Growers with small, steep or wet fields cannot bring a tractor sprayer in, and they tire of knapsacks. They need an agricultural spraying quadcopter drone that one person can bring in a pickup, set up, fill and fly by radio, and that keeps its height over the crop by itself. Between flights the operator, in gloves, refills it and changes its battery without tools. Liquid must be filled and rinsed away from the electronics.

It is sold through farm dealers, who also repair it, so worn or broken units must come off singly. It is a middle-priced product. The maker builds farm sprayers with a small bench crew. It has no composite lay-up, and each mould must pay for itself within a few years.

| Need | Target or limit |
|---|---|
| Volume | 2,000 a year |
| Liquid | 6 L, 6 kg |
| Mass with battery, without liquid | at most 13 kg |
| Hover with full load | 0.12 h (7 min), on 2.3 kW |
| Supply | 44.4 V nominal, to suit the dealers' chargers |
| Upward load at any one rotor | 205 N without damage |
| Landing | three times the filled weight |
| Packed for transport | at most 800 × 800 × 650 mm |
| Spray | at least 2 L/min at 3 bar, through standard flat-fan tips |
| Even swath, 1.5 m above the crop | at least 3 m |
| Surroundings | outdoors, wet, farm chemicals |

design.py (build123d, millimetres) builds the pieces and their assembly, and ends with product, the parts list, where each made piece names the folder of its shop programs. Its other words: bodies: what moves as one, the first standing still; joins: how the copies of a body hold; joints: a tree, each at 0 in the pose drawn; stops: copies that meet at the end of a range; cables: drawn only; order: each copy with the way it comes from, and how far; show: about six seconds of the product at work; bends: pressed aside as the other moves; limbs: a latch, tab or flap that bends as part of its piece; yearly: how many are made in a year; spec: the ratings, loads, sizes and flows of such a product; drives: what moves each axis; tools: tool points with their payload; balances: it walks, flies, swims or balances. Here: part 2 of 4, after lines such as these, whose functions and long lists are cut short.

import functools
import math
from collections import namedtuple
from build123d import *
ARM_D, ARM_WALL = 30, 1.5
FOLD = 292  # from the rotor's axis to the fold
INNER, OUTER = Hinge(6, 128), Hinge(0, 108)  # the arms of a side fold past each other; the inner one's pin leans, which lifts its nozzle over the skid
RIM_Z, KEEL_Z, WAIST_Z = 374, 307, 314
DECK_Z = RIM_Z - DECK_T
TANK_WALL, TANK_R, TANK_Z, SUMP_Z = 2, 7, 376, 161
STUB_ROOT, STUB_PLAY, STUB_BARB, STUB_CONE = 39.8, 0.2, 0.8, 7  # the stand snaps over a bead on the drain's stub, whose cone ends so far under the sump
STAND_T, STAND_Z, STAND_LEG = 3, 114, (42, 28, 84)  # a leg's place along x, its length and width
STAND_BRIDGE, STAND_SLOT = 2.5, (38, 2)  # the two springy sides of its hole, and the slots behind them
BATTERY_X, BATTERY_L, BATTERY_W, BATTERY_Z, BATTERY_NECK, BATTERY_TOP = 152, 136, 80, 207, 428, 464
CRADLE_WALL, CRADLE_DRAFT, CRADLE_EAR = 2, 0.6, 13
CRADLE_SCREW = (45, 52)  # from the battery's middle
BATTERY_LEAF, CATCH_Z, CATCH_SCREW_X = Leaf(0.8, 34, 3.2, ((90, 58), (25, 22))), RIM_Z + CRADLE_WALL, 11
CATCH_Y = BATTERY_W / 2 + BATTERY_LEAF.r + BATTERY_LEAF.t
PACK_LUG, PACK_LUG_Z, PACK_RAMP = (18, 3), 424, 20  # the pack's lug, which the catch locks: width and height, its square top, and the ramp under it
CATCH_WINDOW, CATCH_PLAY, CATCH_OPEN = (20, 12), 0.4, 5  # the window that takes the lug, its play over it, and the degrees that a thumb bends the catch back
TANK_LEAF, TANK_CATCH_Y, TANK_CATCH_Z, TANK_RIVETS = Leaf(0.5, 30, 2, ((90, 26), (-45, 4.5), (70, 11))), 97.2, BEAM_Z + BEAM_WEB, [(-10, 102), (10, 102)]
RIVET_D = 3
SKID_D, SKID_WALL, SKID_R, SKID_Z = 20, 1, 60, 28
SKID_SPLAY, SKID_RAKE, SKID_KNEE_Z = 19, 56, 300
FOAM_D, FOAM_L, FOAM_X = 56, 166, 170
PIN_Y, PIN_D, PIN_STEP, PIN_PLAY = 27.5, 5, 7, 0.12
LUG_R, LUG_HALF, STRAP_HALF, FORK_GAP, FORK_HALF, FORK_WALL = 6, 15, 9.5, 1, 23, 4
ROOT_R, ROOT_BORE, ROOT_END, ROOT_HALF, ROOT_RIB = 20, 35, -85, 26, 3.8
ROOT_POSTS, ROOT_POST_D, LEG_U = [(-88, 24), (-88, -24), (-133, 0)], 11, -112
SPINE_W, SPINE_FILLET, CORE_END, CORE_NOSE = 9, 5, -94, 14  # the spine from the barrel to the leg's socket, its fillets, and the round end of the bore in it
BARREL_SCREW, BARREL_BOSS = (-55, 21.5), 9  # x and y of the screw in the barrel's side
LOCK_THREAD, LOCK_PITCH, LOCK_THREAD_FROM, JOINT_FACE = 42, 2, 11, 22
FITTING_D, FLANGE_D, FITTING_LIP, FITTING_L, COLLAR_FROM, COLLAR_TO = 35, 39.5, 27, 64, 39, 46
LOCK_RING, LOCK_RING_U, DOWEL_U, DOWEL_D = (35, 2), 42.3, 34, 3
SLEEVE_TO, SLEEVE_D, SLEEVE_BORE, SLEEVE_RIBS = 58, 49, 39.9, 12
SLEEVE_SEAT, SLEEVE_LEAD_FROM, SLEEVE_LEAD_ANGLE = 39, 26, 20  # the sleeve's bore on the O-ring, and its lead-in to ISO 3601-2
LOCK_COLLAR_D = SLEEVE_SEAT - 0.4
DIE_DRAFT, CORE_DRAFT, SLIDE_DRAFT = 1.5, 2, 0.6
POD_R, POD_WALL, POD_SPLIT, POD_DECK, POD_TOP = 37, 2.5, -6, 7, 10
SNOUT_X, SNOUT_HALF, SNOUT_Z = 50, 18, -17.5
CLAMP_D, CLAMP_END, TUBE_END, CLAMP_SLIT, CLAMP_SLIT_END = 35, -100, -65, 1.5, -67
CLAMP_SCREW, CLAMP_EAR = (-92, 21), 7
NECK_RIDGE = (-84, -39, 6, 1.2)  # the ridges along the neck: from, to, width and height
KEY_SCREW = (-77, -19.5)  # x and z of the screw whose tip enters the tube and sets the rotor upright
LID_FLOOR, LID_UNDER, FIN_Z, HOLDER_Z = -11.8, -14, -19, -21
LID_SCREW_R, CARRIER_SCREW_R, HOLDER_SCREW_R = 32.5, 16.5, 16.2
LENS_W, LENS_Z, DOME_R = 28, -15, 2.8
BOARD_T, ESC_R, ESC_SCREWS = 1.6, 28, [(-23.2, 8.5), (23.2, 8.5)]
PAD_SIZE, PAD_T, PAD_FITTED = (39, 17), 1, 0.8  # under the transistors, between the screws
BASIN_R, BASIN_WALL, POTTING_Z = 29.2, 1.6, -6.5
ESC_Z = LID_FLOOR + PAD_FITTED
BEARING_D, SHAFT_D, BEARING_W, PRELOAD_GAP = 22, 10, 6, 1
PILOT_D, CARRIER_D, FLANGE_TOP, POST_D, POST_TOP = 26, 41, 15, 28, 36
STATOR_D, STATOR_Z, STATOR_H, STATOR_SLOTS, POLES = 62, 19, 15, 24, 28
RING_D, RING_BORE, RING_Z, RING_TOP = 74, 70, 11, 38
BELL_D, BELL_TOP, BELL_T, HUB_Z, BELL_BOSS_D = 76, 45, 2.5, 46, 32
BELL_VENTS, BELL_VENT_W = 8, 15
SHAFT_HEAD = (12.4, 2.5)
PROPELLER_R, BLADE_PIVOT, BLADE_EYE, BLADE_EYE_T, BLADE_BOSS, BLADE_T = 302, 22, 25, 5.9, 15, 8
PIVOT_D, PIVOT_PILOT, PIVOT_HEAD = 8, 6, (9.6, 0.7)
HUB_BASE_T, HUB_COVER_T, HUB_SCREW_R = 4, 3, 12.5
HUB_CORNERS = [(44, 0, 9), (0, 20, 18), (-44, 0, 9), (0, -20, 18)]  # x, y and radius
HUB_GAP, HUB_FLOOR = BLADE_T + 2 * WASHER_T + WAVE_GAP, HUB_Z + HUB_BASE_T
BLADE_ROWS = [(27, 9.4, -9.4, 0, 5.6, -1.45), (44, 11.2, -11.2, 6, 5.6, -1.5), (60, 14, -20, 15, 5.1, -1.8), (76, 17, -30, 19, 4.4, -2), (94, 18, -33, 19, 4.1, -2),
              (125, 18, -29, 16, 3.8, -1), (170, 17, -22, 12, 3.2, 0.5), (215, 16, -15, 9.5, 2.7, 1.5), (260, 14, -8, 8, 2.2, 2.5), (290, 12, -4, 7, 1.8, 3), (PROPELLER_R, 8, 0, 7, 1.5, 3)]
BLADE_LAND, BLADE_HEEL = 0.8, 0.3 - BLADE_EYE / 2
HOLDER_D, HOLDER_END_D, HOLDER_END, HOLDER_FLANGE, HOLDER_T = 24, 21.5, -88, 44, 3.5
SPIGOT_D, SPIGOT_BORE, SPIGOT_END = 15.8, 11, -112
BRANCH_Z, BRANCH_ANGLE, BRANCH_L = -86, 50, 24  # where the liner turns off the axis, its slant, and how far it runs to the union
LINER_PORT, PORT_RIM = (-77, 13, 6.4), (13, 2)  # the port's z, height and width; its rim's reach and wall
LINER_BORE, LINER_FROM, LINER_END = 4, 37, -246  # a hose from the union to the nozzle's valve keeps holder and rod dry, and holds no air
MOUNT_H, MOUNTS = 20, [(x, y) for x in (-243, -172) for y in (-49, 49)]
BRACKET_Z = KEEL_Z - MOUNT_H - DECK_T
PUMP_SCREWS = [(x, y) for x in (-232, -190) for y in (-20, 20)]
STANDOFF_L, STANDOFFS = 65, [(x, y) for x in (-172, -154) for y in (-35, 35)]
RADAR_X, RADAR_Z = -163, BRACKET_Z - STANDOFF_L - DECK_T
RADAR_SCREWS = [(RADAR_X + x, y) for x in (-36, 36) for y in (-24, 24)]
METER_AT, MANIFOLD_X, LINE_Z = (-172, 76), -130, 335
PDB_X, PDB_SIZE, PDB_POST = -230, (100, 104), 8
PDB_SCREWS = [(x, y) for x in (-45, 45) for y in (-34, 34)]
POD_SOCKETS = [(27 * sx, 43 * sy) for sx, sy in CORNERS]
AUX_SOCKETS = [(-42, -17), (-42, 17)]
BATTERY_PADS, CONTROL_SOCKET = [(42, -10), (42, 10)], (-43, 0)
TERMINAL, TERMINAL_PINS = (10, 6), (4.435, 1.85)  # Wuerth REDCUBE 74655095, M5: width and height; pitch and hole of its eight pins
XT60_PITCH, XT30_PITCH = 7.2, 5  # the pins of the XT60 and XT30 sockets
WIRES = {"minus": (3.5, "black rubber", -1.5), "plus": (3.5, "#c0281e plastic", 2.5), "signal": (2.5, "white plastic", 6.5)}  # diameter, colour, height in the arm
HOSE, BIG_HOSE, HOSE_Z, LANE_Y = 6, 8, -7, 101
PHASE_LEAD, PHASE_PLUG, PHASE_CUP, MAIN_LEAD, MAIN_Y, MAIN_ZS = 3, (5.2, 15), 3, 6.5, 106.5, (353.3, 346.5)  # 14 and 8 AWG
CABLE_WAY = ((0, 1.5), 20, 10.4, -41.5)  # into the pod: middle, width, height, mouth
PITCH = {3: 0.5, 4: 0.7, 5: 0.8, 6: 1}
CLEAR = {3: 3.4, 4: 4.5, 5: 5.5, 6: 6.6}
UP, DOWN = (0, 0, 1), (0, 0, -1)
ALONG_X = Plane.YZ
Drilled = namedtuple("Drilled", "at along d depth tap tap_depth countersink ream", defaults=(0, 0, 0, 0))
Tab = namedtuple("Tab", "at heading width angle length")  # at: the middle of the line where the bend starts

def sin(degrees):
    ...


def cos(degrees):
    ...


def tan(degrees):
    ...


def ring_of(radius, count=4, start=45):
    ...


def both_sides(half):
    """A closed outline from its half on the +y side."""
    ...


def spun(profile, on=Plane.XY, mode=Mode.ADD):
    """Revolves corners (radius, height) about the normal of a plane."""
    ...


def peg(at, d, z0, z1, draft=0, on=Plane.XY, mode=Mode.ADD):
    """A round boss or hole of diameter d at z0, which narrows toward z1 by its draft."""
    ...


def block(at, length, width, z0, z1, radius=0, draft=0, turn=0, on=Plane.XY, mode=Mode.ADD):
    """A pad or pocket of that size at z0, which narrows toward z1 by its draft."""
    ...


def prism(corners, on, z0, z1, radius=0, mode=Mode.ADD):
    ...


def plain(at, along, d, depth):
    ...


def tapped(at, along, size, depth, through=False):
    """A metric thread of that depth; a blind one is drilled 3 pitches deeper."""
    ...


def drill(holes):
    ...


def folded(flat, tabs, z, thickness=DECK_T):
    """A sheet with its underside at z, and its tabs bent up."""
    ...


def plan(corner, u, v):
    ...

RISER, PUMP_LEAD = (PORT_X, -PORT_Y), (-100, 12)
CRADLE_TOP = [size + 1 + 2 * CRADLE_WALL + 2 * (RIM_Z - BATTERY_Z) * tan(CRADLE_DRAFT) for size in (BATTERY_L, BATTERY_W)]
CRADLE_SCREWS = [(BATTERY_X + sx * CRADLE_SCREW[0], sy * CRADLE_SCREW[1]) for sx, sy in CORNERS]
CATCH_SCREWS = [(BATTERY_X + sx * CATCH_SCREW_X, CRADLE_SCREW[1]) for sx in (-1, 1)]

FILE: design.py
def stand_hole():
    """Its long sides spring over the stub's bead, and its ends clear it."""
    wide = STUB_ROOT + 2 * STUB_PLAY
    with BuildPart() as hole:
        block((0, 0), wide + 2 * STUB_BARB + 1, wide, -STAND_T, 0, 3)
        for sy in (-1, 1):
            block((0, sy * (wide / 2 + STAND_BRIDGE + STAND_SLOT[1] / 2)), *STAND_SLOT, -STAND_T, 0, 0.9)
    return hole.part


def make_tank_stand():
    """Two hollow legs, on which the tank stands when it is out; its origin is under the sump."""
    x, length, width = STAND_LEG
    with BuildPart() as stand:
        block((0, 0), 2 * x, 56, -STAND_T, 0)
        for sx in (-1, 1):
            block((sx * x, 0), length + 2, width, 0, STAND_Z - SUMP_Z, 4, 1.5)
            for y in (1.5 - length, 0, length - 1.5):
                block((sx * x, y), length - 3, length - 3, 0, STAND_Z - SUMP_Z + 2.5, 2, 1, mode=Mode.SUBTRACT)
                peg((sx * x, y), 5, STAND_Z - SUMP_Z, STAND_Z - SUMP_Z + 2.5, mode=Mode.SUBTRACT)  # drains
        add(stand_hole(), mode=Mode.SUBTRACT)
    return stand.part


# ---------------------------------------------------------------- battery cradle
CRADLE_FLOOR = BATTERY_Z - CRADLE_WALL
CRADLE_SLOTS, CRADLE_PANELS, CRADLE_SIDE = (-53, 53), ((-36, 17), (0, 28), (36, 17)), (222, 292)
CRADLE_WINDOW = (316, 362)  # inside the frame


def cradle_room():
    with BuildPart() as room:
        block((BATTERY_X, 0), *(size - 2 * CRADLE_WALL for size in CRADLE_TOP), RIM_Z + CRADLE_WALL, BATTERY_Z, 2.5, CRADLE_DRAFT)
    return room.part


def make_battery_cradle():
    side, middle = CRADLE_TOP[1] / 2, sum(CRADLE_SIDE) / 2
    with BuildPart() as cradle:
        block((BATTERY_X, 0), *CRADLE_TOP, RIM_Z + CRADLE_WALL, CRADLE_FLOOR, 5, CRADLE_DRAFT)
        block((BATTERY_X, 0), 2 * CRADLE_SCREW[0] + 16, 2 * (side + CRADLE_EAR), RIM_Z, RIM_Z + CRADLE_WALL, 5)
        add(cradle_room(), mode=Mode.SUBTRACT)
        for at in CRADLE_SCREWS + CATCH_SCREWS:
            peg(at, CLEAR[4], RIM_Z, RIM_Z + CRADLE_WALL, mode=Mode.SUBTRACT)
        block((BATTERY_X, 0), BATTERY_L - 36, BATTERY_W - 30, CRADLE_FLOOR, BATTERY_Z, 8, mode=Mode.SUBTRACT)  # lets water out
        for sy in (-1, 1):
            face = Plane((BATTERY_X, sy * (side - (RIM_Z + CRADLE_WALL - middle) * tan(CRADLE_DRAFT)), middle), (1, 0, 0), (0, sy * cos(CRADLE_DRAFT), -sin(CRADLE_DRAFT)))
            for x in CRADLE_SLOTS:
                block((x, 0), 11, 60, 1, -CRADLE_WALL - 1, 4, 3, on=face, mode=Mode.SUBTRACT)
            for x, length in CRADLE_PANELS:
                block((x, 0), length, CRADLE_SIDE[1] - CRADLE_SIDE[0], 1, -0.8, 2, 3, on=face, mode=Mode.SUBTRACT)
            for x in (-27, 27):
                block((x, -sy * (sum(CRADLE_WINDOW) / 2 - middle)), 46, CRADLE_WINDOW[1] - CRADLE_WINDOW[0], 1, -CRADLE_WALL - 1, 6, 3, on=face, mode=Mode.SUBTRACT)
    return cradle.part


def catch_finger(leaf, depth):
    """A layer of the finger's sheet, from the side: its bends as start, middle and end, and its tip. x runs toward what it holds."""
    at, heading, bends = Vector(0, depth), 0, []
    for turn, straight in leaf.bends:
        r = leaf.r + (leaf.t - depth if turn > 0 else depth)
        centre = at + Vector(-sin(heading), cos(heading)) * math.copysign(r, turn)
        bends.append([centre + (at - centre).rotate(Axis.Z, turn * share) for share in (0, 0.5, 1)])
        heading += turn
        at = bends[-1][2] + Vector(cos(heading), sin(heading)) * straight
    return bends, at


def catch_flank(leaf, y, z):
    """y and z of the place where the finger's flank turns into its nose."""
    at = catch_finger(leaf, 0)[0][-1][0]
    return y - at.X, z + at.Y


def catch_foot(length, width, holes, d):
    with BuildSketch() as foot:
        RectangleRounded(length, width, 2, align=(Align.MAX, Align.CENTER))
        with Locations(*holes):
            Circle(d / 2, mode=Mode.SUBTRACT)
    return foot.sketch


def battery_catch_foot():
    return catch_foot(CRADLE_EAR, BATTERY_LEAF.w + 6, [(CATCH_Y - y, x - BATTERY_X) for x, y in CATCH_SCREWS], CLEAR[4])


def tank_catch_foot():
    return catch_foot(9.5, TANK_LEAF.w + 8, [(TANK_CATCH_Y - y, x) for x, y in TANK_RIVETS], RIVET_D + 0.1)


def catch(leaf, foot):
    """A leaf on its foot."""
    faces = [catch_finger(leaf, 0), catch_finger(leaf, leaf.t)]
    with BuildPart() as part:
        extrude(foot, leaf.t)
        with BuildSketch(Plane.XZ) as finger:
            with BuildLine():
                for bends, tip in faces:
                    for bend, after in zip(bends, [*(b[0] for b in bends[1:]), tip]):
                        ThreePointArc(*bend)
                        Line(bend[2], after)
                Line(*(bends[0][0] for bends, _ in faces))
                Line(*(tip for _, tip in faces))
            make_face()
        extrude(finger.sketch, leaf.w / 2, both=True)
    return part.part


CATCH_PLANE = Plane((BATTERY_X, CATCH_Y, CATCH_Z), (0, -1, 0), UP)
CATCH_WINDOW_Z = PACK_LUG_Z + CATCH_PLAY - CATCH_WINDOW[1] / 2


def make_battery_catch():
    """Its window drops over the pack's lug, whose square top no pull can cam out; a thumb on the flared tip frees it."""
    with BuildPart() as latch:
        add(CATCH_PLANE.location * catch(BATTERY_LEAF, battery_catch_foot()))
        block((BATTERY_X, CATCH_WINDOW_Z), *CATCH_WINDOW, -CATCH_Y, 1 - BATTERY_W / 2, 1, on=Plane.XZ, mode=Mode.SUBTRACT)
    return latch.part


def make_tank_catch():
    """Its nose drops into a groove."""
    return catch(TANK_LEAF, tank_catch_foot())


# ---------------------------------------------------------------- skids
def skid_corners():
    """The corners of the +y skid's centre line. Both ends stand upright in the arm roots."""
    x, y = plan((1, 1), LEG_U, 0)
    drop = (SKID_KNEE_Z - SKID_Z) / cos(SKID_SPLAY)
    half = [(x, y, DECK_Z), (x, y, SKID_KNEE_Z), (x + drop / tan(SKID_RAKE), y + drop * sin(SKID_SPLAY), SKID_Z)]
    return [Vector(p) for p in (*half, *((-x, y, z) for x, y, z in reversed(half)))]


def rounded_path(corners, radius):
    """For each inner corner: where its bend starts, its middle, and where it ends."""
    bends = []
    for a, b, c in zip(corners, corners[1:], corners[2:]):
        come, go = (b - a).normalized(), (c - b).normalized()
        half = come.get_angle(go) / 2
        bends.append((b - come * radius * tan(half), b + (go - come).normalized() * radius * (1 / cos(half) - 1), b + go * radius * tan(half)))
    return bends


def make_skid():
    corners = skid_corners()
    with BuildPart() as skid:
        with BuildLine() as path:
            at = corners[0]
            for bend in rounded_path(corners, SKID_R):
                Line(at, bend[0])
                ThreePointArc(*bend)
                at = bend[2]
            Line(at, corners[-1])
        with BuildSketch(Plane(corners[0], z_dir=DOWN)) as tube:
            Circle(SKID_D / 2)
            Circle(SKID_D / 2 - SKID_WALL, mode=Mode.SUBTRACT)
        sweep(tube.sketch, path.line)
    return skid.part


def make_tube(outside, bore, z0, z1):
    with BuildPart() as tube:
        spun([(bore / 2, z0), (outside / 2, z0), (outside / 2, z1), (bore / 2, z1)])
    return tube.part


FOAM_BORE = SKID_D - 2  # it grips by its stretch


def make_foam_sleeve():
    return make_tube(FOAM_D, FOAM_BORE, -FOAM_L / 2, FOAM_L / 2)


# ---------------------------------------------------------------- arm fold
ROOT_TAIL = ROOT_POSTS[2][0] - ROOT_POST_D / 2 - 0.5
HEEL_R, HEEL_D, HEEL_ANGLE = 9, 5, 8  # the lug's heel, which ends the fold: its distance from the pin, its size and its bearing
NOSE_R, RELIEF_D, RELIEF_W = LOCK_THREAD / 2 + 0.3, LOCK_THREAD - 2.8, 3.5


def stop_u(hinge):
    return HEEL_R * cos(HEEL_ANGLE + hinge.angle) - HEEL_D / 2


def hinge_plane(hinge):
    """It looks along the arm, with its x toward the pin."""
    return ALONG_X.rotated((hinge.roll, 0, 0))


def root_bore(hinge):
    """What the slide forms inside: the cable way and the slot for the fitting's strap."""
    on, stop, end = hinge_plane(hinge), stop_u(hinge), JOINT_FACE + 1
    with BuildPart() as bore:
        peg((0, 0), ROOT_BORE, end, CORE_END, SLIDE_DRAFT, ALONG_X)
        fillet(bore.faces().sort_by(Axis.X)[0].edges(), CORE_NOSE)
        block((20, 0), 40, 2 * STRAP_HALF + 1, stop, end, draft=-SLIDE_DRAFT, on=on)
    return bore.part


def behind_fork(hinge):
    """All that the die's halves form; the slide forms the rest."""
    back, reach = stop_u(hinge) - FORK_WALL, 60
    with BuildPart() as behind_it:
        prism([(back, 0), *((x, way * reach) for way, x in ((1, back + reach * tan(DIE_DRAFT)), (1, -200), (-1, -200), (-1, back + reach * tan(DIE_DRAFT))))], Plane.XZ, -reach, reach)
    return behind_it.part


@functools.cache
def arm_root_casting(hinge):
    on, stop, back, ear = hinge_plane(hinge), stop_u(hinge), stop_u(hinge) - FORK_WALL, LUG_R + 0.5
    with BuildPart() as upper:
        with BuildSketch() as ribs:
            with Locations((ROOT_END + 1.7, 0)):  # the cross rib shuts the frame's saddle
                Rectangle(ROOT_RIB, 2 * ROOT_POSTS[0][1])
                Rectangle(ROOT_END + 1.7 - LEG_U, SPINE_W, align=(Align.MAX, Align.CENTER))
            fillet([v for v in ribs.vertices() if abs(v.Y) < SPINE_W and ROOT_END - 1 < v.X < ROOT_END], SPINE_FILLET)
        extrude(ribs.sketch, ROOT_HALF, taper=DIE_DRAFT)
        block(((LEG_U + ROOT_POSTS[2][0]) / 2, 0), LEG_U - ROOT_POSTS[2][0], ROOT_RIB, 0, ROOT_HALF, draft=DIE_DRAFT)
        for at in ROOT_POSTS:
            peg(at, ROOT_POST_D, 0, ROOT_HALF, DIE_DRAFT)
        block((ROOT_TAIL + 2, 0), 4, 11.4, 0, 4, draft=0.8)  # takes the gate
        for at in ROOT_POSTS:
            peg(at, 3.9, ROOT_HALF, 0, 1.2, mode=Mode.SUBTRACT)
        peg((LEG_U, 0), SKID_D + 5.6, 0, ROOT_HALF, DIE_DRAFT)
        peg((LEG_U, 0), SKID_D - 0.6, ROOT_HALF, 0, CORE_DRAFT, mode=Mode.SUBTRACT)
        block((back - 8, 23), 24, 3, 0, 18, draft=DIE_DRAFT, turn=40)  # gusset
    with BuildPart() as fork:
        block((PIN_Y - 6, 0), 2 * (ear + 6.2), 2 * FORK_HALF + 0.2, back, stop, draft=SLIDE_DRAFT, on=on)
        for way in (1, -1):
            face = Plane(on.origin, (1, 0, 0), on.y_dir * way).offset(LUG_HALF + FORK_GAP)
            peg((0, way * PIN_Y), 2 * ear, 0, FORK_HALF - LUG_HALF - FORK_GAP, on=face)
            prism([(0, way * (PIN_Y - ear)), (0, way * (PIN_Y + ear)), (stop, way * (PIN_Y + ear + 0.1)), (stop, way * (PIN_Y - ear - 1.5))][::way], face, 0, FORK_HALF - LUG_HALF - FORK_GAP)
        add(behind_fork(hinge), mode=Mode.SUBTRACT)
    with BuildPart() as root:
        thick = NOSE_R + (JOINT_FACE - back) * tan(SLIDE_DRAFT)
        spun([(0, JOINT_FACE), (NOSE_R, JOINT_FACE), (thick, back), (ROOT_R + 0.2, back - 5), (ROOT_R - 0.3, ROOT_END), (0, ROOT_END)], ALONG_X)
        add([upper.part, upper.part.mirror(Plane.XY), fork.part])
        peg((BARREL_SCREW[0], 0), BARREL_BOSS, -BARREL_SCREW[1], -ROOT_BORE / 2, -10, Plane.XZ)
        add(root_bore(hinge), mode=Mode.SUBTRACT)
    return root.part


def arm_root_holes(hinge):
    """The pin's step passes the upper ear, which is the one at -z where the root lies upside down."""
    up = hinge_plane(hinge).y_dir * (1 if hinge is INNER else -1)
    pin, ear = hinge_plane(hinge).x_dir * PIN_Y, FORK_HALF - LUG_HALF - FORK_GAP
    return [*(tapped((*at, way * ROOT_HALF), (0, 0, -way), 5, 10) for way in (1, -1) for at in ROOT_POSTS), plain((LEG_U, 0, ROOT_HALF), DOWN, SKID_D + 0.2, 2 * ROOT_HALF + 1),
            tapped((*BARREL_SCREW, 0), (0, -1, 0), 4, BARREL_SCREW[1] - ROOT_BORE / 2 + 1, True),
            *(Drilled(pin + up * way * FORK_HALF, -up * way, d - 0.2, ear + 2, ream=d) for way, d in ((1, PIN_STEP), (-1, PIN_D)))]


def arm_root(hinge):
    r, relief = LOCK_THREAD / 2, LOCK_THREAD_FROM - RELIEF_W
    with BuildPart() as root:
        add(arm_root_casting(hinge))
        spun([(0, JOINT_FACE), (r - 1.2, JOINT_FACE), (r, JOINT_FACE - 1.2), (r, LOCK_THREAD_FROM), (RELIEF_D / 2, LOCK_THREAD_FROM), (RELIEF_D / 2, relief), (r + 2, relief),
              (r + 2, JOINT_FACE + 1), (0, JOINT_FACE + 1)], ALONG_X, Mode.SUBTRACT)
        drill(arm_root_holes(hinge))
    return root.part


def make_arm_root():
    return arm_root(OUTER)


def make_leaning_arm_root():
    return arm_root(INNER)


LIP_BORE, STRAP_Y = 25, 13


def fitting_bores():
    """What the two slides form."""
    with BuildPart() as outer:
        spun([(0, FITTING_L), (ARM_D / 2 - 0.3, FITTING_L), (ARM_D / 2 - 0.9, FITTING_LIP + 0.5), (0, FITTING_LIP + 0.5)], ALONG_X)
    with BuildPart() as inner:
        peg((0, 0), LIP_BORE, JOINT_FACE, FITTING_LIP + 0.5, 3, ALONG_X)
    return outer.part, inner.part


@functools.cache
def arm_fitting_casting():
    """Its flange butts on the root's nose, and the sleeve draws it there by the collar. The strap only carries the arm when it is unlocked."""
    r, flange, collar, heel = FITTING_D / 2, FLANGE_D / 2, LOCK_COLLAR_D / 2, (HEEL_R * cos(HEEL_ANGLE), PIN_Y + HEEL_R * sin(HEEL_ANGLE))
    with BuildPart() as strap:
        block((JOINT_FACE - 6.6, STRAP_Y + 4), 17.2, 8, 0, STRAP_HALF, draft=DIE_DRAFT)
        peg((0, 0), FLANGE_D - 0.2, 0, FITTING_L, on=ALONG_X, mode=Mode.INTERSECT)
    with BuildPart() as lug:
        peg((0, PIN_Y), 2 * LUG_R, 0, LUG_HALF, DIE_DRAFT)
        peg(heel, HEEL_D, 0, LUG_HALF, DIE_DRAFT)
        block((heel[0] - 2, heel[1] - 0.3), 4.4, HEEL_D - 0.4, 0, LUG_HALF, draft=DIE_DRAFT, turn=HEEL_ANGLE)
        block((LOCK_THREAD_FROM - 4.2, (STRAP_Y + PIN_Y) / 2), 7, PIN_Y - STRAP_Y, 0, STRAP_HALF, 3.3, DIE_DRAFT)  # round, where the folded bundle slides over it
        add(strap.part)
        peg((0, PIN_Y), PIN_D - 0.6, LUG_HALF, 0, CORE_DRAFT, mode=Mode.SUBTRACT)
    with BuildPart() as fitting:
        spun([(0, JOINT_FACE), (flange, JOINT_FACE), (flange, FITTING_LIP - 1.5), (r, FITTING_LIP + 0.5), (r, COLLAR_FROM - 2), (collar + 0.3, COLLAR_FROM), (collar + 0.3, COLLAR_TO + 0.2),
              (r + 0.3, COLLAR_TO + 0.5), (r + 0.3, FITTING_L), (0, FITTING_L)], ALONG_X)
        add([lug.part, lug.part.mirror(Plane.XY)])
        add(list(fitting_bores()), mode=Mode.SUBTRACT)
    return fitting.part


FITTING_BORE, LOCK_GROOVE = ARM_D + 0.2, (LOCK_RING[0] + 0.8, 2.7)
# The hole that lies underneath takes the dowel which clocks the tube; the other lets the glue in.
DOWEL_WAYS = [Vector(UP), Vector(DOWN).rotate(Axis.X, -INNER.roll)]
FITTING_HOLES = [Drilled((0, PIN_Y, LUG_HALF), DOWN, PIN_D - 0.2, 2 * LUG_HALF + 2, ream=PIN_D),
                 *(Drilled(way * FITTING_D / 2 + Vector(DOWEL_U, 0, 0), -way, DOWEL_D - 0.2, 4.5, ream=DOWEL_D - 0.02) for way in DOWEL_WAYS)]


def make_arm_fitting():
    r, collar, bore, (groove, wide) = FITTING_D / 2, LOCK_COLLAR_D / 2, FITTING_BORE / 2, LOCK_GROOVE
    with BuildPart() as fitting:
        add(arm_fitting_casting())
        spun([(r + 4, FITTING_L), (r - 0.5, FITTING_L), (r, FITTING_L - 0.5), (r, COLLAR_TO), (collar, COLLAR_TO), *((at, LOCK_RING_U + u) for at, u in ((collar, wide / 2), (groove / 2, wide / 2), (groove / 2, -wide / 2), (collar, -wide / 2))),
              (collar, COLLAR_FROM - 2), (r + 4, COLLAR_FROM - 2)], ALONG_X, Mode.SUBTRACT)
        spun([(0, FITTING_L), (bore + 0.4, FITTING_L), (bore, FITTING_L - 0.4), (bore, FITTING_LIP), (0, FITTING_LIP)], ALONG_X, Mode.SUBTRACT)
        drill(FITTING_HOLES)
    return fitting.part


SLEEVE_THREAD_TO = JOINT_FACE + 3
SLEEVE_LEAD_TO = SLEEVE_LEAD_FROM + (SLEEVE_BORE - SLEEVE_SEAT) / 2 / tan(SLEEVE_LEAD_ANGLE)


@functools.cache
def lock_sleeve_moulding():
    """A union nut: it screws onto the root, and its shoulder bears on the fitting's collar. Its z is the arm's axis."""
    bore, seat, tail, r = SLEEVE_BORE / 2, SLEEVE_SEAT / 2, FITTING_D / 2 + 0.2, SLEEVE_D / 2
    with BuildPart() as sleeve:
        spun([(bore - 0.15, LOCK_THREAD_FROM), (seat - 0.15, SLEEVE_LEAD_TO), (seat - 0.5, COLLAR_TO - 0.3), (tail, COLLAR_TO - 0.3), (tail + 0.2, SLEEVE_TO),
              (20.3, SLEEVE_TO), (21, SLEEVE_TO - 0.7), (21.2, 50.5), (r - 1.5, 49), (r - 0.5, COLLAR_TO), (r - 0.6, 42), (r - 1, 40), (r - 1.3, LOCK_THREAD_FROM)])
        for k, at in enumerate(ring_of(r - 1.5, SLEEVE_RIBS, 0)):
            block(at, 3, 4.4, COLLAR_TO, LOCK_THREAD_FROM + 2, draft=1, turn=360 * k / SLEEVE_RIBS)
    return sleeve.part


def make_lock_sleeve():
    """Its thread passes clear over the greased O-ring; only the narrower seat behind it squeezes the ring."""
    bore, seat = SLEEVE_BORE / 2, SLEEVE_SEAT / 2
    with BuildPart() as sleeve:
        add(lock_sleeve_moulding())
        spun([(0, LOCK_THREAD_FROM), (bore, LOCK_THREAD_FROM), (bore, SLEEVE_LEAD_FROM), (seat, SLEEVE_LEAD_TO), (seat, COLLAR_TO), (0, COLLAR_TO)], mode=Mode.SUBTRACT)
        peg((0, 0), LOCK_THREAD, LOCK_THREAD_FROM, SLEEVE_THREAD_TO, mode=Mode.SUBTRACT)
    return sleeve.part


PIN_HEAD, PIN_STEP_L, PIN_SHANK, PIN_L = (10, 2.5), FORK_HALF - LUG_HALF + 0.4, FORK_HALF + LUG_HALF - 2, FORK_HALF + LUG_HALF + 8
DISC_D, DISC_T, DISC_RISE = 12, 0.6, 0.1


def make_fold_pin():
    """Its origin is on its step. The disc springs draw this onto the lug, and the lug onto its washer: 1.1 kN, which holds the arm with about 1.5 N m."""
    r, step, head, top = (PIN_D - PIN_PLAY) / 2, (PIN_STEP - PIN_PLAY) / 2, PIN_HEAD[0] / 2, PIN_STEP_L + PIN_HEAD[1]
    with BuildPart() as pin:
        spun([(0, top), (head - 0.6, top), (head, top - 0.6), (head, PIN_STEP_L), (step, PIN_STEP_L), (step, 0), (r, 0), (r, -PIN_SHANK), (2, -PIN_SHANK - 0.8), (2, 0.4 - PIN_L), (1.6, -PIN_L), (0, -PIN_L)])
        with BuildSketch(Plane.XY.offset(top)):
            RegularPolygon(1.5, 6, major_radius=False)
        extrude(amount=-2, mode=Mode.SUBTRACT)
    return pin.part


HOSE_SLOT = (-53.5, 19, 9)
ARM_L = FOLD + TUBE_END - FITTING_LIP


# ---------------------------------------------------------------- pod
def snout(z0, z1, inset=0, draft=DIE_DRAFT, mode=Mode.ADD):
    return block((SNOUT_X - 16, 0), 32 - 2 * inset, 2 * (SNOUT_HALF - inset), z0, z1, 4.5 - inset, draft, mode=mode)


def housing_room():
    """The room under the deck, and the windows that cool the stator."""
    with BuildPart() as room:
        peg((0, 0), 2 * (POD_R - POD_WALL), POD_SPLIT, POD_DECK, 3)
        snout(POD_SPLIT, 0, POD_WALL, 3)
        for at in ring_of(LID_SCREW_R):
            peg(at, 8.4, POD_DECK, POD_SPLIT, 3, mode=Mode.SUBTRACT)
        with BuildSketch(Plane.XY.offset(POD_DECK)) as windows:
            for angle in range(0, 360, 90):
                SlotArc(Edge.make_circle(26, start_angle=angle - 22, end_angle=angle + 22), 9)
        extrude(windows.sketch, POD_TOP - POD_DECK)
    return room.part


def housing_bore():
    """What the slide forms: the tube's seat and the cable way."""
    mouth = CABLE_WAY[3]
    with BuildPart() as bore:
        spun([(0, CLAMP_END), (ARM_D / 2 - 0.2, CLAMP_END), (ARM_D / 2 - 0.9, TUBE_END - 0.4), (13.6, mouth), (0, mouth)], ALONG_X)
        block(*CABLE_WAY, -31, 3, CORE_DRAFT, on=ALONG_X)
    return bore.part


def hose_slot():
    with BuildPart() as slot:
        block((HOSE_SLOT[0], 0), *HOSE_SLOT[1:], -CLAMP_D / 2 - 1, -8, 4, 3)
    return slot.part


@functools.cache
def pod_housing_casting():
    x, y = CLAMP_SCREW
    with BuildPart() as neck:
        spun([(0, CLAMP_END), (CLAMP_D / 2, CLAMP_END), (CLAMP_D / 2 + 0.8, CLAMP_END + 1), (CLAMP_D / 2 + 0.8, -85), (CLAMP_D / 2, -83), (CLAMP_D / 2, -25), (0, -25)], ALONG_X)
        start, end, wide, high = NECK_RIDGE
        for turn in (0, 90, 180):
            foot = Plane(((start + end) / 2, 0, 0), (1, 0, 0), (0, cos(turn), sin(turn)))
            block((0, 0), end - start, wide, CLAMP_D / 2 - 0.5, CLAMP_D / 2 + high, draft=30, on=foot)
        for way, z in ((1, POD_TOP), (-1, POD_SPLIT)):  # clear of the bell and of the lid
            peg((0, 0), 2 * POD_R + 2, z, way * 20, -3, mode=Mode.SUBTRACT)
        for way in (1, -1):
            block((x, 0), 11, 2 * y + 11, 0, way * CLAMP_EAR, 5, CORE_DRAFT)
            for sy in (-1, 1):
                peg((x, sy * y), 3, way * CLAMP_EAR, 0, CORE_DRAFT, mode=Mode.SUBTRACT)
        peg((KEY_SCREW[0], 0), 9, -ARM_D / 2, KEY_SCREW[1], 5)
    with BuildPart() as housing:
        spun([(0, POD_SPLIT), (POD_R - 0.2, POD_SPLIT), (POD_R, 0), (POD_R - 0.3, POD_TOP), (0, POD_TOP)])
        snout(0, POD_SPLIT)
        with BuildPart(mode=Mode.PRIVATE) as hood:
            snout(0, POD_TOP, draft=8)
            prism([(SNOUT_X, 2), (POD_R - 2, POD_TOP + 0.5), (SNOUT_X, POD_TOP + 0.5)], Plane.XZ, -30, 30, mode=Mode.SUBTRACT)
        add([hood.part, neck.part])
        for cut in (housing_room(), housing_bore(), hose_slot()):
            add(cut, mode=Mode.SUBTRACT)
        peg((0, 0), PILOT_D - 1, POD_DECK, POD_TOP, mode=Mode.SUBTRACT)
    return housing.part


CLAMP_BORE, CLAMP_LEAD_IN, PILOT_BORE = ARM_D + 0.15, 0.8, PILOT_D + 0.05


def pod_housing_holes():
    x, y = CLAMP_SCREW
    return {"lid": [tapped((*at, POD_SPLIT), UP, 3, 7) for at in ring_of(LID_SCREW_R)],
            "carrier": [plain((*at, POD_DECK), UP, CLEAR[3], POD_TOP - POD_DECK + 1) for at in ring_of(CARRIER_SCREW_R)],
            "key": [tapped((KEY_SCREW[0], 0, KEY_SCREW[1]), UP, 4, -KEY_SCREW[1] - ARM_D / 2, True)],
            "lower ears": [tapped((x, sy * y, -CLAMP_EAR), UP, 4, CLAMP_EAR - CLAMP_SLIT / 2, True) for sy in (-1, 1)],
            "upper ears": [plain((x, sy * y, CLAMP_EAR), DOWN, CLEAR[4], CLAMP_EAR - CLAMP_SLIT / 2) for sy in (-1, 1)]}


def make_pod_housing():
    with BuildPart() as housing:
        add(pod_housing_casting())
        spun([(0, CLAMP_END), (CLAMP_BORE / 2 + CLAMP_LEAD_IN, CLAMP_END), (CLAMP_BORE / 2, CLAMP_END + CLAMP_LEAD_IN), (CLAMP_BORE / 2, TUBE_END), (0, TUBE_END)], ALONG_X, Mode.SUBTRACT)
        peg((0, 0), PILOT_BORE, POD_DECK, POD_TOP, mode=Mode.SUBTRACT)
        block((CLAMP_END, 0), 2 * (CLAMP_SLIT_END - CLAMP_END), 60, -CLAMP_SLIT / 2, CLAMP_SLIT / 2, mode=Mode.SUBTRACT)
        for holes in pod_housing_holes().values():
            drill(holes)
    return housing.part


LID_FLAT = 0.4 - POD_R


FIN_ANGLES, FIN_PITCH = (90, 180, 270), 11


def lid_basin():
    """The controller lies in it, and it is filled with potting as far as the lens."""
    with BuildPart() as basin:
        peg((0, 0), 2 * BASIN_R, POD_SPLIT, LID_FLOOR, 3)
        block((SNOUT_X - 9, 0), 13, 2 * (SNOUT_HALF - POD_WALL), POD_SPLIT, LENS_Z, 2, 3)
        block((SNOUT_X - 20, 0), 16, 2 * (SNOUT_HALF - POD_WALL) - 2, POD_SPLIT, LID_FLOOR, draft=3)
        for at in ESC_SCREWS:
            peg(at, 6.4, LID_FLOOR, ESC_Z, 5, mode=Mode.SUBTRACT)
    return basin.part


def lid_room():
    """The basin, the lens's seat, and a gutter round the basin, which takes air to the stator and lets water out."""
    inner, outer, draft = BASIN_R + BASIN_WALL, POD_R - POD_WALL, (POD_SPLIT - LID_FLOOR) * tan(3)
    with BuildPart() as gutter:
        spun([(inner, POD_SPLIT), (outer, POD_SPLIT), (outer - draft, LID_FLOOR), (inner + draft, LID_FLOOR)])
        for k, at in enumerate(ring_of(LID_SCREW_R)):
            block(at, 12, 7.4, POD_SPLIT, LID_FLOOR, draft=-3, turn=45 + 90 * k, mode=Mode.SUBTRACT)
        prism([(0, 0), (POD_R, -POD_R), (POD_R, POD_R)], Plane.XY, LID_FLOOR, POD_SPLIT, mode=Mode.SUBTRACT)
    with BuildPart() as room:
        add([lid_basin(), gutter.part])
        block((SNOUT_X - 1, 0), 8, LENS_W, POD_SPLIT, LENS_Z, draft=3)
    return room.part

@functools.cache
def pod_lid_casting():
    with BuildPart() as lid:
        peg((0, 0), 2 * POD_R - 0.4, POD_SPLIT, LID_UNDER, CORE_DRAFT)
        snout(POD_SPLIT, SNOUT_Z, 0.15, CORE_DRAFT)
        for angle in [a + FIN_PITCH * k for a in FIN_ANGLES for k in range(-3, 4)]:
            block((28.5 * cos(angle), 28.5 * sin(angle)), 15, 2, LID_UNDER, FIN_Z, draft=3, turn=angle)
        for angle in [a + FIN_PITCH * (k + 0.5) for a in FIN_ANGLES for k in range(-3, 3)]:  # air slots
            block((35 * cos(angle), 35 * sin(angle)), 7, 3.6, LID_UNDER, POD_SPLIT - 2.6, draft=3, turn=angle, mode=Mode.SUBTRACT)
        spun([(16.6, LID_UNDER), (17, HOLDER_Z), (19, HOLDER_Z), (19.4, LID_UNDER)])
        for places, z in ((ring_of(HOLDER_SCREW_R), HOLDER_Z), (ESC_SCREWS, FIN_Z - 0.6)):
            for at in places:
                peg(at, 7, LID_UNDER, z, 3)
        add(lid_room(), mode=Mode.SUBTRACT)
        split(bisect_by=ALONG_X.offset(LID_FLAT))  # a flat for the gate
    return lid.part


def pod_lid_holes():
    return [*(plain((*at, LID_UNDER), UP, CLEAR[3], POD_SPLIT - LID_UNDER + 1) for at in ring_of(LID_SCREW_R)), *(tapped((*at, HOLDER_Z), UP, 3, 5.5) for at in ring_of(HOLDER_SCREW_R)),
            *(tapped((*at, ESC_Z), DOWN, 3, 5.2) for at in ESC_SCREWS)]


def make_pod_lid():
    with BuildPart() as lid:
        add(pod_lid_casting())
        drill(pod_lid_holes())
    return lid.part


LENS_H = POD_SPLIT - LENS_Z


def make_lens():
    """Its z looks outward from the back of its flange, its y is up."""
    with BuildPart() as lens:
        prism([(-LENS_W / 2 + 0.1, LENS_H / 2), (-LENS_W / 2 + 0.55, -LENS_H / 2), (LENS_W / 2 - 0.55, -LENS_H / 2), (LENS_W / 2 - 0.1, LENS_H / 2)], Plane.XY, 0, 2.8)
        for x in LAMP_YS:  # one dome on the axis of each side-view lamp
            spun([(0, 2.8), (DOME_R, 2.8), (0.7 * DOME_R, 3.7), (0, 4.1)], Plane((x, LAMP_Z - LENS_Z - LENS_H / 2, 0)))
    return lens.part


def make_thermal_pad():
    with BuildPart() as pad:
        block((0, 0), *PAD_SIZE, 0, PAD_T, 2)
    return pad.part


ESC_TONGUE, LAMP_X, LAMP_YS = (46, 24), 44.5, (-8.5, 0, 8.5)
POD_PADS = {"plus": (-22, 1.8), "minus": (-21.5, -4.3), "signal": (-22.4, -9.6)}
PHASE_PADS = [(x, 17.4) for x in (-13, 0, 13)]
ESC_TOP = ESC_Z + BOARD_T
LAMP_Z = ESC_TOP + 0.3
CAN_R, CAN_ANGLES, ESC_COIL = 21.5, (-47, -85, -123), (33.6, 6)
# Middle, length, width and height of each group of small parts: gate resistors, transistors, drivers, controller, lamps
ESC_GROUPS = [((-5.5, 15.5), 29, 7, 0.5), ((0, 8.5), 38, 7, 1.1), ((6.5, -0.5), 46, 11, 2.1), ((0, -10), 40, 8, 1.3), ((37.3, 0), 16.6, 22.6, 1.5)]
# Each phase lead leaves its pad flat, and loops back through its plug to the deck's window, so that the potted lid hangs 60 mm open while they are plugged.
PHASE_LOOPS = [[(-16.5, -7.5, 2.5), (12, -11.5, 0.5), (0.5, 28, -2.5)], [(-0.5, -7.5, -3.5), (26, -9.5, -5), (10, 26, 3.5)], [(12.5, -9, 1), (-6.5, -17, -3.5), (-9.5, 23, -0.5)]]
PHASE_WAYS = [[Vector(at) for at in ((x, y + 3.6, ESC_TOP + 1.7), (x, y - 4.4, POTTING_Z + 1.7), *loop, (*loop[-1][:2], STATOR_Z - 3))] for (x, y), loop in zip(PHASE_PADS, PHASE_LOOPS)]


def esc_outline():
    with BuildSketch() as outline:
        Circle(ESC_R)
        RectangleRounded(*ESC_TONGUE, 2, align=(Align.MIN, Align.CENTER))
        fillet([v for v in outline.vertices() if abs(math.hypot(v.X, v.Y) - ESC_R) < 0.01 and v.X > 0 and v.Y], 1.5)
    return outline.sketch


def make_speed_controller():
    with BuildPart() as board:
        extrude(esc_outline(), BOARD_T)
        for at in ESC_SCREWS:
            peg(at, 3.2, 0, BOARD_T, mode=Mode.SUBTRACT)
    return board.part


def make_potting():
    """Poured once the leads are soldered, it covers their joints and closes round them; only the cans and the coil stand out. It has one hollow for each group of parts."""
    with BuildPart() as potting:
        add(lid_basin())
        split(bisect_by=Plane.XY.offset(POTTING_Z), keep=Keep.BOTTOM)
        add([Pos(0, 0, ESC_Z) * make_speed_controller(), Pos(0, ESC_SCREWS[0][1], LID_FLOOR) * make_thermal_pad()], mode=Mode.SUBTRACT)
        for at in ESC_SCREWS:
            peg(at, 3.2, LID_FLOOR, ESC_TOP, mode=Mode.SUBTRACT)
            peg(at, 5.8, ESC_TOP, POTTING_Z, mode=Mode.SUBTRACT)
        for at, length, width, high in ESC_GROUPS:
            block(at, length, width, ESC_TOP, ESC_TOP + high, mode=Mode.SUBTRACT)
        for angle in CAN_ANGLES:
            at = (CAN_R * cos(angle), CAN_R * sin(angle))
            block(at, 10.6, 12.8, ESC_TOP, ESC_TOP + 1.4, turn=angle, mode=Mode.SUBTRACT)
            peg(at, 10.2, ESC_TOP, POTTING_Z, mode=Mode.SUBTRACT)
        block(ESC_COIL, 6.6, 6.2, ESC_TOP, POTTING_Z, mode=Mode.SUBTRACT)
        for name, at in POD_PADS.items():
            peg(at, WIRES[name][0] + 0.1, ESC_TOP, POTTING_Z, mode=Mode.SUBTRACT)
        for pad, out, *_ in PHASE_WAYS:
            peg((0, 0), PHASE_LEAD + 0.1, 0, 12, on=Plane(pad, z_dir=out - pad), mode=Mode.SUBTRACT)
    return potting.part


# ---------------------------------------------------------------- motor
# The lower bearing is pressed in and takes the thrust. The upper one slides in its seat, and a wave spring under it takes up the stack's scatter.
SEAT_D, SLIDING_SEAT_D, BEARING_ZS = BEARING_D - 0.01, BEARING_D + 0.01, (POD_DECK, POST_TOP - BEARING_W)
CARRIER_OUTSIDE = [(PILOT_D / 2 - 0.4, POD_DECK), (PILOT_D / 2, POD_DECK + 0.4), (PILOT_D / 2, POD_TOP), (CARRIER_D / 2, POD_TOP), (CARRIER_D / 2, FLANGE_TOP), (POST_D / 2 + 0.8, FLANGE_TOP),
                   (POST_D / 2 + 0.8, STATOR_Z), (POST_D / 2 - 0.025, STATOR_Z), (POST_D / 2 - 0.025, POST_TOP - 0.5), (POST_D / 2 - 0.5, POST_TOP)]
CARRIER_WAIST = 19.5
CARRIER_HOLES = [tapped((*at, POD_TOP), UP, 3, FLANGE_TOP - POD_TOP, True) for at in ring_of(CARRIER_SCREW_R)]


def make_stator_carrier():
    r, free, waist, low, high = SEAT_D / 2, SLIDING_SEAT_D / 2, CARRIER_WAIST / 2, BEARING_ZS[0], BEARING_ZS[1] - PRELOAD_GAP
    with BuildPart() as carrier:
        spun([*CARRIER_OUTSIDE, (free + 0.3, POST_TOP), (free, POST_TOP - 0.3), (free, high), (waist, high), (waist, low + BEARING_W), (r, low + BEARING_W), (r, low + 0.3), (r + 0.3, low)])
        drill(CARRIER_HOLES)
    return carrier.part


BELL_FLAT = BELL_D / 2 - 0.15
BELL_SPIGOT, BELL_SPIGOT_Z, BELL_NOSE_D, BELL_BOSS_Z = RING_BORE - 0.05, RING_TOP - 3, 13.4, 40


def bell_vents():
    """Notches in the rim, through which the ribs throw the stator's air out."""
    with BuildPart() as vents:
        for k, at in enumerate(ring_of(RING_BORE / 2, BELL_VENTS, 180 / BELL_VENTS)):
            block(at, 10, BELL_VENT_W, BELL_SPIGOT_Z, BELL_TOP - BELL_T, draft=3, turn=360 * (k + 0.5) / BELL_VENTS)
    return vents.part


@functools.cache
def bell_cap_casting():
    """Stock is left on the spigot, its shoulder, the nose and in the bore."""
    under, r = BELL_TOP - BELL_T, BELL_D / 2
    with BuildPart() as cap:
        spun([(4.4, HUB_Z - 1.4), (5.4, HUB_Z), (BELL_BOSS_D / 2, HUB_Z), (BELL_BOSS_D / 2 + 1, BELL_TOP), (r - 2, BELL_TOP), (r - 0.1, BELL_TOP - 1.5), (r, RING_TOP + 1.5), (r - 0.9, RING_TOP - 0.4),
              (RING_BORE / 2 + 0.5, RING_TOP - 0.4), (RING_BORE / 2 + 0.3, BELL_SPIGOT_Z), (33.2, BELL_SPIGOT_Z), (32.8, under), (BELL_BOSS_D / 2, under), (BELL_BOSS_D / 2 - 0.3, BELL_BOSS_Z),
              (BELL_NOSE_D / 2 + 0.3, BELL_BOSS_Z), (BELL_NOSE_D / 2, POST_TOP - 0.4), (4.7, POST_TOP - 0.4)])
        for k, at in enumerate(ring_of(24.5, BELL_VENTS, 0)):  # ribs, which are the fan's blades
            block(at, 19, 2, under, BELL_BOSS_Z, draft=3, turn=360 * k / BELL_VENTS)
        add(bell_vents(), mode=Mode.SUBTRACT)
        for turn in (0, 180):  # flats for the gate, opposite for balance
            split(bisect_by=Plane(Rot(0, 0, turn) * Pos(BELL_FLAT, 0, 0) * ALONG_X.location), keep=Keep.BOTTOM)
    return cap.part


BELL_HOLES = [tapped((*at, HUB_Z), DOWN, 3, HUB_Z - BELL_BOSS_Z, True) for at in ring_of(HUB_SCREW_R)]


def make_bell_cap():
    r = BELL_SPIGOT / 2
    with BuildPart() as cap:
        add(bell_cap_casting())
        spun([(r - 0.4, BELL_SPIGOT_Z), (r, BELL_SPIGOT_Z + 0.4), (r, RING_TOP), (BELL_D, RING_TOP), (BELL_D, BELL_SPIGOT_Z)], mode=Mode.SUBTRACT)
        spun([(0, 30), (9, 30), (9, POST_TOP), (SHAFT_D / 2 + 0.6, POST_TOP), (SHAFT_D / 2, POST_TOP + 0.6), (SHAFT_D / 2, HUB_Z), (0, HUB_Z)], mode=Mode.SUBTRACT)
        drill(BELL_HOLES)
    return cap.part


SHAFT_END, SHAFT_RUN, SHAFT_PRESS = POD_DECK + 0.5, SHAFT_D - 0.005, SHAFT_D + 0.04
SHAFT_HOLE = tapped((0, 0, SHAFT_END), UP, 4, 10)


def make_motor_shaft():
    run, press, head, top = SHAFT_RUN / 2, SHAFT_PRESS / 2, SHAFT_HEAD[0] / 2, HUB_Z + SHAFT_HEAD[1]
    with BuildPart() as shaft:
        spun([(0, SHAFT_END), (run - 0.4, SHAFT_END), (run, SHAFT_END + 0.4), (run, POST_TOP + 0.1), (press, POST_TOP + 0.5), (press, HUB_Z), (head, HUB_Z), (head, top - 0.4), (head - 0.4, top), (0, top)])
        drill([SHAFT_HOLE])
    return shaft.part


def make_stator():
    """Bought: laminations with their teeth and coils."""
    with BuildPart() as stator:
        spun([(POST_D / 2, STATOR_Z), (STATOR_D / 2, STATOR_Z), (STATOR_D / 2, STATOR_Z + STATOR_H), (POST_D / 2, STATOR_Z + STATOR_H)])
        with BuildSketch(Plane.XY.offset(STATOR_Z)) as slots, PolarLocations(STATOR_D / 2, STATOR_SLOTS):
            Rectangle(16, 1.4)  # the air passes between the coils
        extrude(slots.sketch, STATOR_H, mode=Mode.SUBTRACT)
    return stator.part


def make_windings():
    """The coils' heads, which stand out at each end of the laminations."""
    with BuildPart() as heads:
        spun([(20.5, 0), (21.5, 3), (28.5, 3), (29.5, 0)])
        with BuildSketch() as gaps, PolarLocations(STATOR_D / 2, STATOR_SLOTS):
            Rectangle(16, 1.4)
        extrude(gaps.sketch, 3, mode=Mode.SUBTRACT)
    return heads.part


def make_magnet_ring():
    with BuildPart() as ring:
        spun([(RING_BORE / 2, RING_Z), (RING_D / 2, RING_Z), (RING_D / 2, RING_TOP), (RING_BORE / 2, RING_TOP), (RING_BORE / 2, STATOR_Z + STATOR_H),
              (STATOR_D / 2 + 0.5, STATOR_Z + STATOR_H), (STATOR_D / 2 + 0.5, STATOR_Z), (RING_BORE / 2, STATOR_Z)])
        with BuildSketch(Plane.XY.offset(STATOR_Z)) as gaps, PolarLocations(STATOR_D / 2 + 1.5, POLES):
            Rectangle(4, 1.2)
        extrude(gaps.sketch, STATOR_H, mode=Mode.SUBTRACT)
    return ring.part


# ---------------------------------------------------------------- propeller
def hub_flat(holes):
    with BuildSketch() as flat:
        Polygon(*((x, y) for x, y, _ in HUB_CORNERS), align=None)
        for x, y, radius in HUB_CORNERS:
            fillet(flat.vertices().sort_by_distance((x, y, 0))[0], radius)
        for at, d in holes:
            with Locations(at):
                Circle(d / 2, mode=Mode.SUBTRACT)
    return flat.sketch


PIVOTS, HUB_SCREWS = [(sx * BLADE_PIVOT, 0) for sx in (1, -1)], ring_of(HUB_SCREW_R)
HUB_BASE_PUNCHED = [((0, 0), SHAFT_HEAD[0] + 0.15)]
HUB_COVER_PUNCHED = [((0, 0), 10), *((at, CLEAR[3]) for at in HUB_SCREWS)]
HUB_BASE_HOLES = [*(Drilled((*at, HUB_BASE_T), DOWN, PIVOT_D - 0.2, HUB_BASE_T + 2, ream=PIVOT_D) for at in PIVOTS), *(plain((*at, HUB_BASE_T), DOWN, CLEAR[3], HUB_BASE_T + 1) for at in HUB_SCREWS)]
HUB_COVER_HOLES = [Drilled((*at, HUB_COVER_T), DOWN, PIVOT_PILOT - 0.2, HUB_COVER_T + 2, ream=PIVOT_PILOT) for at in PIVOTS]


def make_hub_base():
    with BuildPart() as base:
        extrude(hub_flat(HUB_BASE_PUNCHED), HUB_BASE_T)
        drill(HUB_BASE_HOLES)
    return base.part


def make_hub_cover():
    with BuildPart() as cover:
        extrude(hub_flat(HUB_COVER_PUNCHED), HUB_COVER_T)
        drill(HUB_COVER_HOLES)
    return cover.part


PIVOT_SHOULDER = HUB_BASE_T + HUB_GAP
PIVOT_TOP = PIVOT_SHOULDER + HUB_COVER_T - 0.2
PIVOT_OUTSIDE = [(PIVOT_PILOT / 2 - 0.33, PIVOT_TOP), (PIVOT_PILOT / 2 - 0.03, PIVOT_TOP - 0.3), (PIVOT_PILOT / 2 - 0.03, PIVOT_SHOULDER), (PIVOT_D / 2 - 0.2, PIVOT_SHOULDER),
                 (PIVOT_D / 2 + 0.02, PIVOT_SHOULDER - 0.4), (PIVOT_D / 2 + 0.02, 0), (PIVOT_HEAD[0] / 2, 0), (PIVOT_HEAD[0] / 2, -PIVOT_HEAD[1])]
PIVOT_HOLE = Drilled((0, 0, PIVOT_TOP), DOWN, 4 - PITCH[4], PIVOT_TOP + 2, 4, 8)


def make_blade_pin():
    """Pressed through the hub's base and piloted in its cover, it carries the blade's pull in double shear; the screw only holds the cover down."""
    with BuildPart() as pin:
        spun([(0, PIVOT_TOP), *PIVOT_OUTSIDE, (0, -PIVOT_HEAD[1])])
        drill([PIVOT_HOLE])
    return pin.part


def chord_point(row, y, hand=1, above=0):
    radius, _, _, pitch, _, rise = row
    return Vector(radius - BLADE_PIVOT, hand * y, rise + y * tan(pitch) + above)


def aerofoil(row, hand):
    """A section that bulges less below than above, with a narrow land at each edge, where the mould parts."""
    _, lead, trail, _, thickness, _ = row
    shape = [(0, 0), (0.06, 0.5), (0.18, 0.88), (0.34, 1), (0.55, 0.86), (0.78, 0.5), (1, 0)]
    skin = lambda share, way: [chord_point(row, lead + (trail - lead) * s, hand, way * (BLADE_LAND / 2 + share * t * (thickness - BLADE_LAND))) for s, t in shape]
    top, under = skin(0.8, 1), skin(0.2, -1)
    curve = lambda points: Edge.make_spline(points, parameters=[s for s, _ in shape])
    return Face(Wire([curve(top), Edge.make_line(top[-1], under[-1]), curve(under), Edge.make_line(under[0], top[0])]))


@functools.cache
def blade(hand):
    """Its origin is its pivot. Hand 1 turns anticlockwise, seen from above."""
    with BuildPart() as part:
        loft([aerofoil(row, hand) for row in BLADE_ROWS])
        half = [(0, BLADE_T / 2), (BLADE_BOSS / 2 - 0.5, BLADE_T / 2), (BLADE_BOSS / 2 + 0.5, BLADE_EYE_T / 2), (BLADE_EYE / 2 - 0.2, BLADE_EYE_T / 2)]
        spun([*half, (BLADE_EYE / 2, BLADE_ROWS[0][5]), *((r, -z) for r, z in reversed(half))])
        peg((0, 0), PIVOT_D + 0.2, -BLADE_T / 2, BLADE_T / 2, mode=Mode.SUBTRACT)
        split(bisect_by=ALONG_X.offset(BLADE_HEEL))  # a flat for the gate
    return part.part


def make_blade_ccw():
    return blade(1)


def make_blade_cw():
    return blade(-1)


# ---------------------------------------------------------------- drop rod
BRANCH = Plane((0, 0, BRANCH_Z), (0, 1, 0), (-sin(BRANCH_ANGLE), 0, cos(BRANCH_ANGLE)))
PORT_FACE = Plane((0, 0, LINER_PORT[0]), UP, (-1, 0, 0))


def holder_cores():
    """The hollow under the flange and the spigot's bore, which meet in a funnel, and the liner's port."""
    r, end = HOLDER_D / 2 - 2.5, HOLDER_END_D / 2 - 2.2
    with BuildPart() as upper:
        spun([(0, HOLDER_Z), (r, HOLDER_Z), (end, HOLDER_END + 4), (SPIGOT_BORE / 2, HOLDER_END), (0, HOLDER_END)])
    with BuildPart() as lower:
        peg((0, 0), SPIGOT_BORE, HOLDER_END, SPIGOT_END, -SLIDE_DRAFT)
    with BuildPart() as port:
        block((0, 0), *LINER_PORT[1:], 4, 50, 3, -SLIDE_DRAFT, on=PORT_FACE)
    return upper.part, lower.part, port.part


@functools.cache
def rod_holder_moulding():
    """The rod is glued over its spigot, and the liner enters by a port with a raised rim."""
    r, end, spigot, (_, high, wide), (reach, rim) = HOLDER_D / 2, HOLDER_END_D / 2, SPIGOT_D / 2, LINER_PORT, PORT_RIM
    with BuildPart() as holder:
        spun([(0, HOLDER_Z), (HOLDER_FLANGE / 2, HOLDER_Z), (HOLDER_FLANGE / 2, HOLDER_Z - HOLDER_T), (r, HOLDER_Z - HOLDER_T - 0.4), (end, HOLDER_END), (spigot, HOLDER_END),
              (spigot, SPIGOT_END + 0.8), (spigot - 0.8, SPIGOT_END), (0, SPIGOT_END)])
        block((0, 0), high + 2 * rim, wide + 2 * rim, 6, reach, 3 + rim, on=PORT_FACE)
        add(list(holder_cores()), mode=Mode.SUBTRACT)
    return holder.part


def rod_holder_holes():
    return [Drilled((*at, HOLDER_Z - HOLDER_T - 0.2), UP, CLEAR[3], HOLDER_T + 1, countersink=6.8) for at in ring_of(HOLDER_SCREW_R)]


def make_rod_holder():
    with BuildPart() as holder:
        add(rod_holder_moulding())
        drill(rod_holder_holes())
    return holder.part


def make_rod_liner():
    """Bought hose, as it lies from the union through the holder's port down to the nozzle."""
    corners = [BRANCH.from_local_coords((0, 0, LINER_FROM)), BRANCH.origin, Vector(0, 0, LINER_END)]
    bend, = rounded_path(corners, 3.1 * HOSE)
    with BuildPart() as liner:
        with BuildLine() as path:
            Line(corners[0], bend[0])
            ThreePointArc(*bend)
            Line(bend[2], corners[2])
        with BuildSketch(BRANCH.offset(LINER_FROM)) as hose:
            Circle(HOSE / 2)
            Circle(LINER_BORE / 2, mode=Mode.SUBTRACT)
        sweep(hose.sketch, path.line)
    return liner.part


# ---------------------------------------------------------------- sheet pieces under the nose
def bracket_flat(half, holes):
    with BuildSketch() as flat:
        Polygon(*both_sides(half), align=None)
        fillet(flat.vertices(), 4)
        for places, d in holes:
            with Locations(*places):
                Circle(d / 2, mode=Mode.SUBTRACT)
    return flat.sketch


METER_SCREWS = [(METER_AT[0] + x, METER_AT[1]) for x in (-12, 12)]


def pump_bracket_flat():
    holes = [(MOUNTS + STANDOFFS, CLEAR[3]), (PUMP_SCREWS, CLEAR[4]), ([RISER], 14), ([(-211, 0), (-166, 0), (-134, 0)], 28)]
    with BuildSketch() as flat:
        add(bracket_flat([(-251, 57), (-164, 57), (-146, 42), (-116, 24)], holes))
        x, y = METER_AT
        Polygon((x - 18, y + 6), (x - 18, 54), (x + 8, 54), (x + 18, y - 6), (x + 18, y + 6), align=None)  # a wing for the flow meter
        fillet([v for v in flat.vertices() if v.Y > y], 4)
        with Locations(*METER_SCREWS):
            Circle(CLEAR[3] / 2, mode=Mode.SUBTRACT)
    return flat.sketch


def make_pump_bracket():
    with BuildPart() as bracket:
        folded(pump_bracket_flat(), [], BRACKET_Z)
    return bracket.part


RADAR_TABS = [Tab((RADAR_X + 43, 0), 0, 40, 90, 9)]


def radar_plate_flat():
    with BuildSketch() as flat:
        add(bracket_flat([(RADAR_X - 42, 42), (RADAR_X + 41, 42)], [(STANDOFFS + RADAR_SCREWS, CLEAR[3])]))
        with Locations((RADAR_X, 0)):
            RectangleRounded(58, 44, 8, mode=Mode.SUBTRACT)
        with Locations(RADAR_TABS[0].at):
            Rectangle(6, RADAR_TABS[0].width, align=(Align.MAX, Align.CENTER))
    return flat.sketch


def make_radar_plate():
    with BuildPart() as plate:
        folded(radar_plate_flat(), RADAR_TABS, RADAR_Z)
    return plate.part


def pdb_outline():
    with BuildSketch() as outline:
        RectangleRounded(*PDB_SIZE, 8)
    return outline.sketch


def make_distribution_board():
    with BuildPart() as board:
        extrude(pdb_outline(), BOARD_T)
        pod_pins, aux_pins = [(x + s * XT60_PITCH / 2, y) for x, y in POD_SOCKETS for s in (-1, 1)], [(x, y + s * XT30_PITCH / 2) for x, y in AUX_SOCKETS for s in (-1, 1)]
        pitch, hole = TERMINAL_PINS
        terminal_pins = [(x + i * pitch, y + j * pitch) for x, y in BATTERY_PADS for i in (-1, 0, 1) for j in (-1, 0, 1) if i or j]
        for places, d in ((PDB_SCREWS, 3.2), (BATTERY_PADS, 5.3), (terminal_pins, hole), (pod_pins, 4.5), (aux_pins, 1.8)):
            for at in places:
                peg(at, d, 0, BOARD_T, mode=Mode.SUBTRACT)
    return board.part


# ---------------------------------------------------------------- bought pieces
def make_screw(kind, d, length):
    head, high = {"cap": {3: (5.5, 3), 4: (7, 4)}, "button": {3: (5.7, 1.65), 4: (7.6, 2.2), 5: (9.5, 2.75), 6: (10.5, 3.3)}, "sunk": {3: (6.7, 0)}, "pan": {2.9: (5.5, 2.4)}}[kind][d]
    r = head / 2
    top = {"cap": [(d / 2, 0), (r, 0), (r, 0.9 * high), (0.9 * r, high)], "sunk": [(d / 2, (d - head) / 2), (r, 0)]}.get(kind, [(d / 2, 0), (r, 0), (r, 0.15 * high), (0.8 * r, 0.6 * high), (0.45 * r, high)])
    with BuildPart() as screw:
        spun([(0, -length), (0.4 * d, -length), (d / 2, 0.12 * d - length), *top, (0, high)])
        with BuildSketch(Plane.XY.offset(high)):
            RegularPolygon(0.3 * d, 6, major_radius=False)
        extrude(amount=-0.35 * d, mode=Mode.SUBTRACT)
    return screw.part
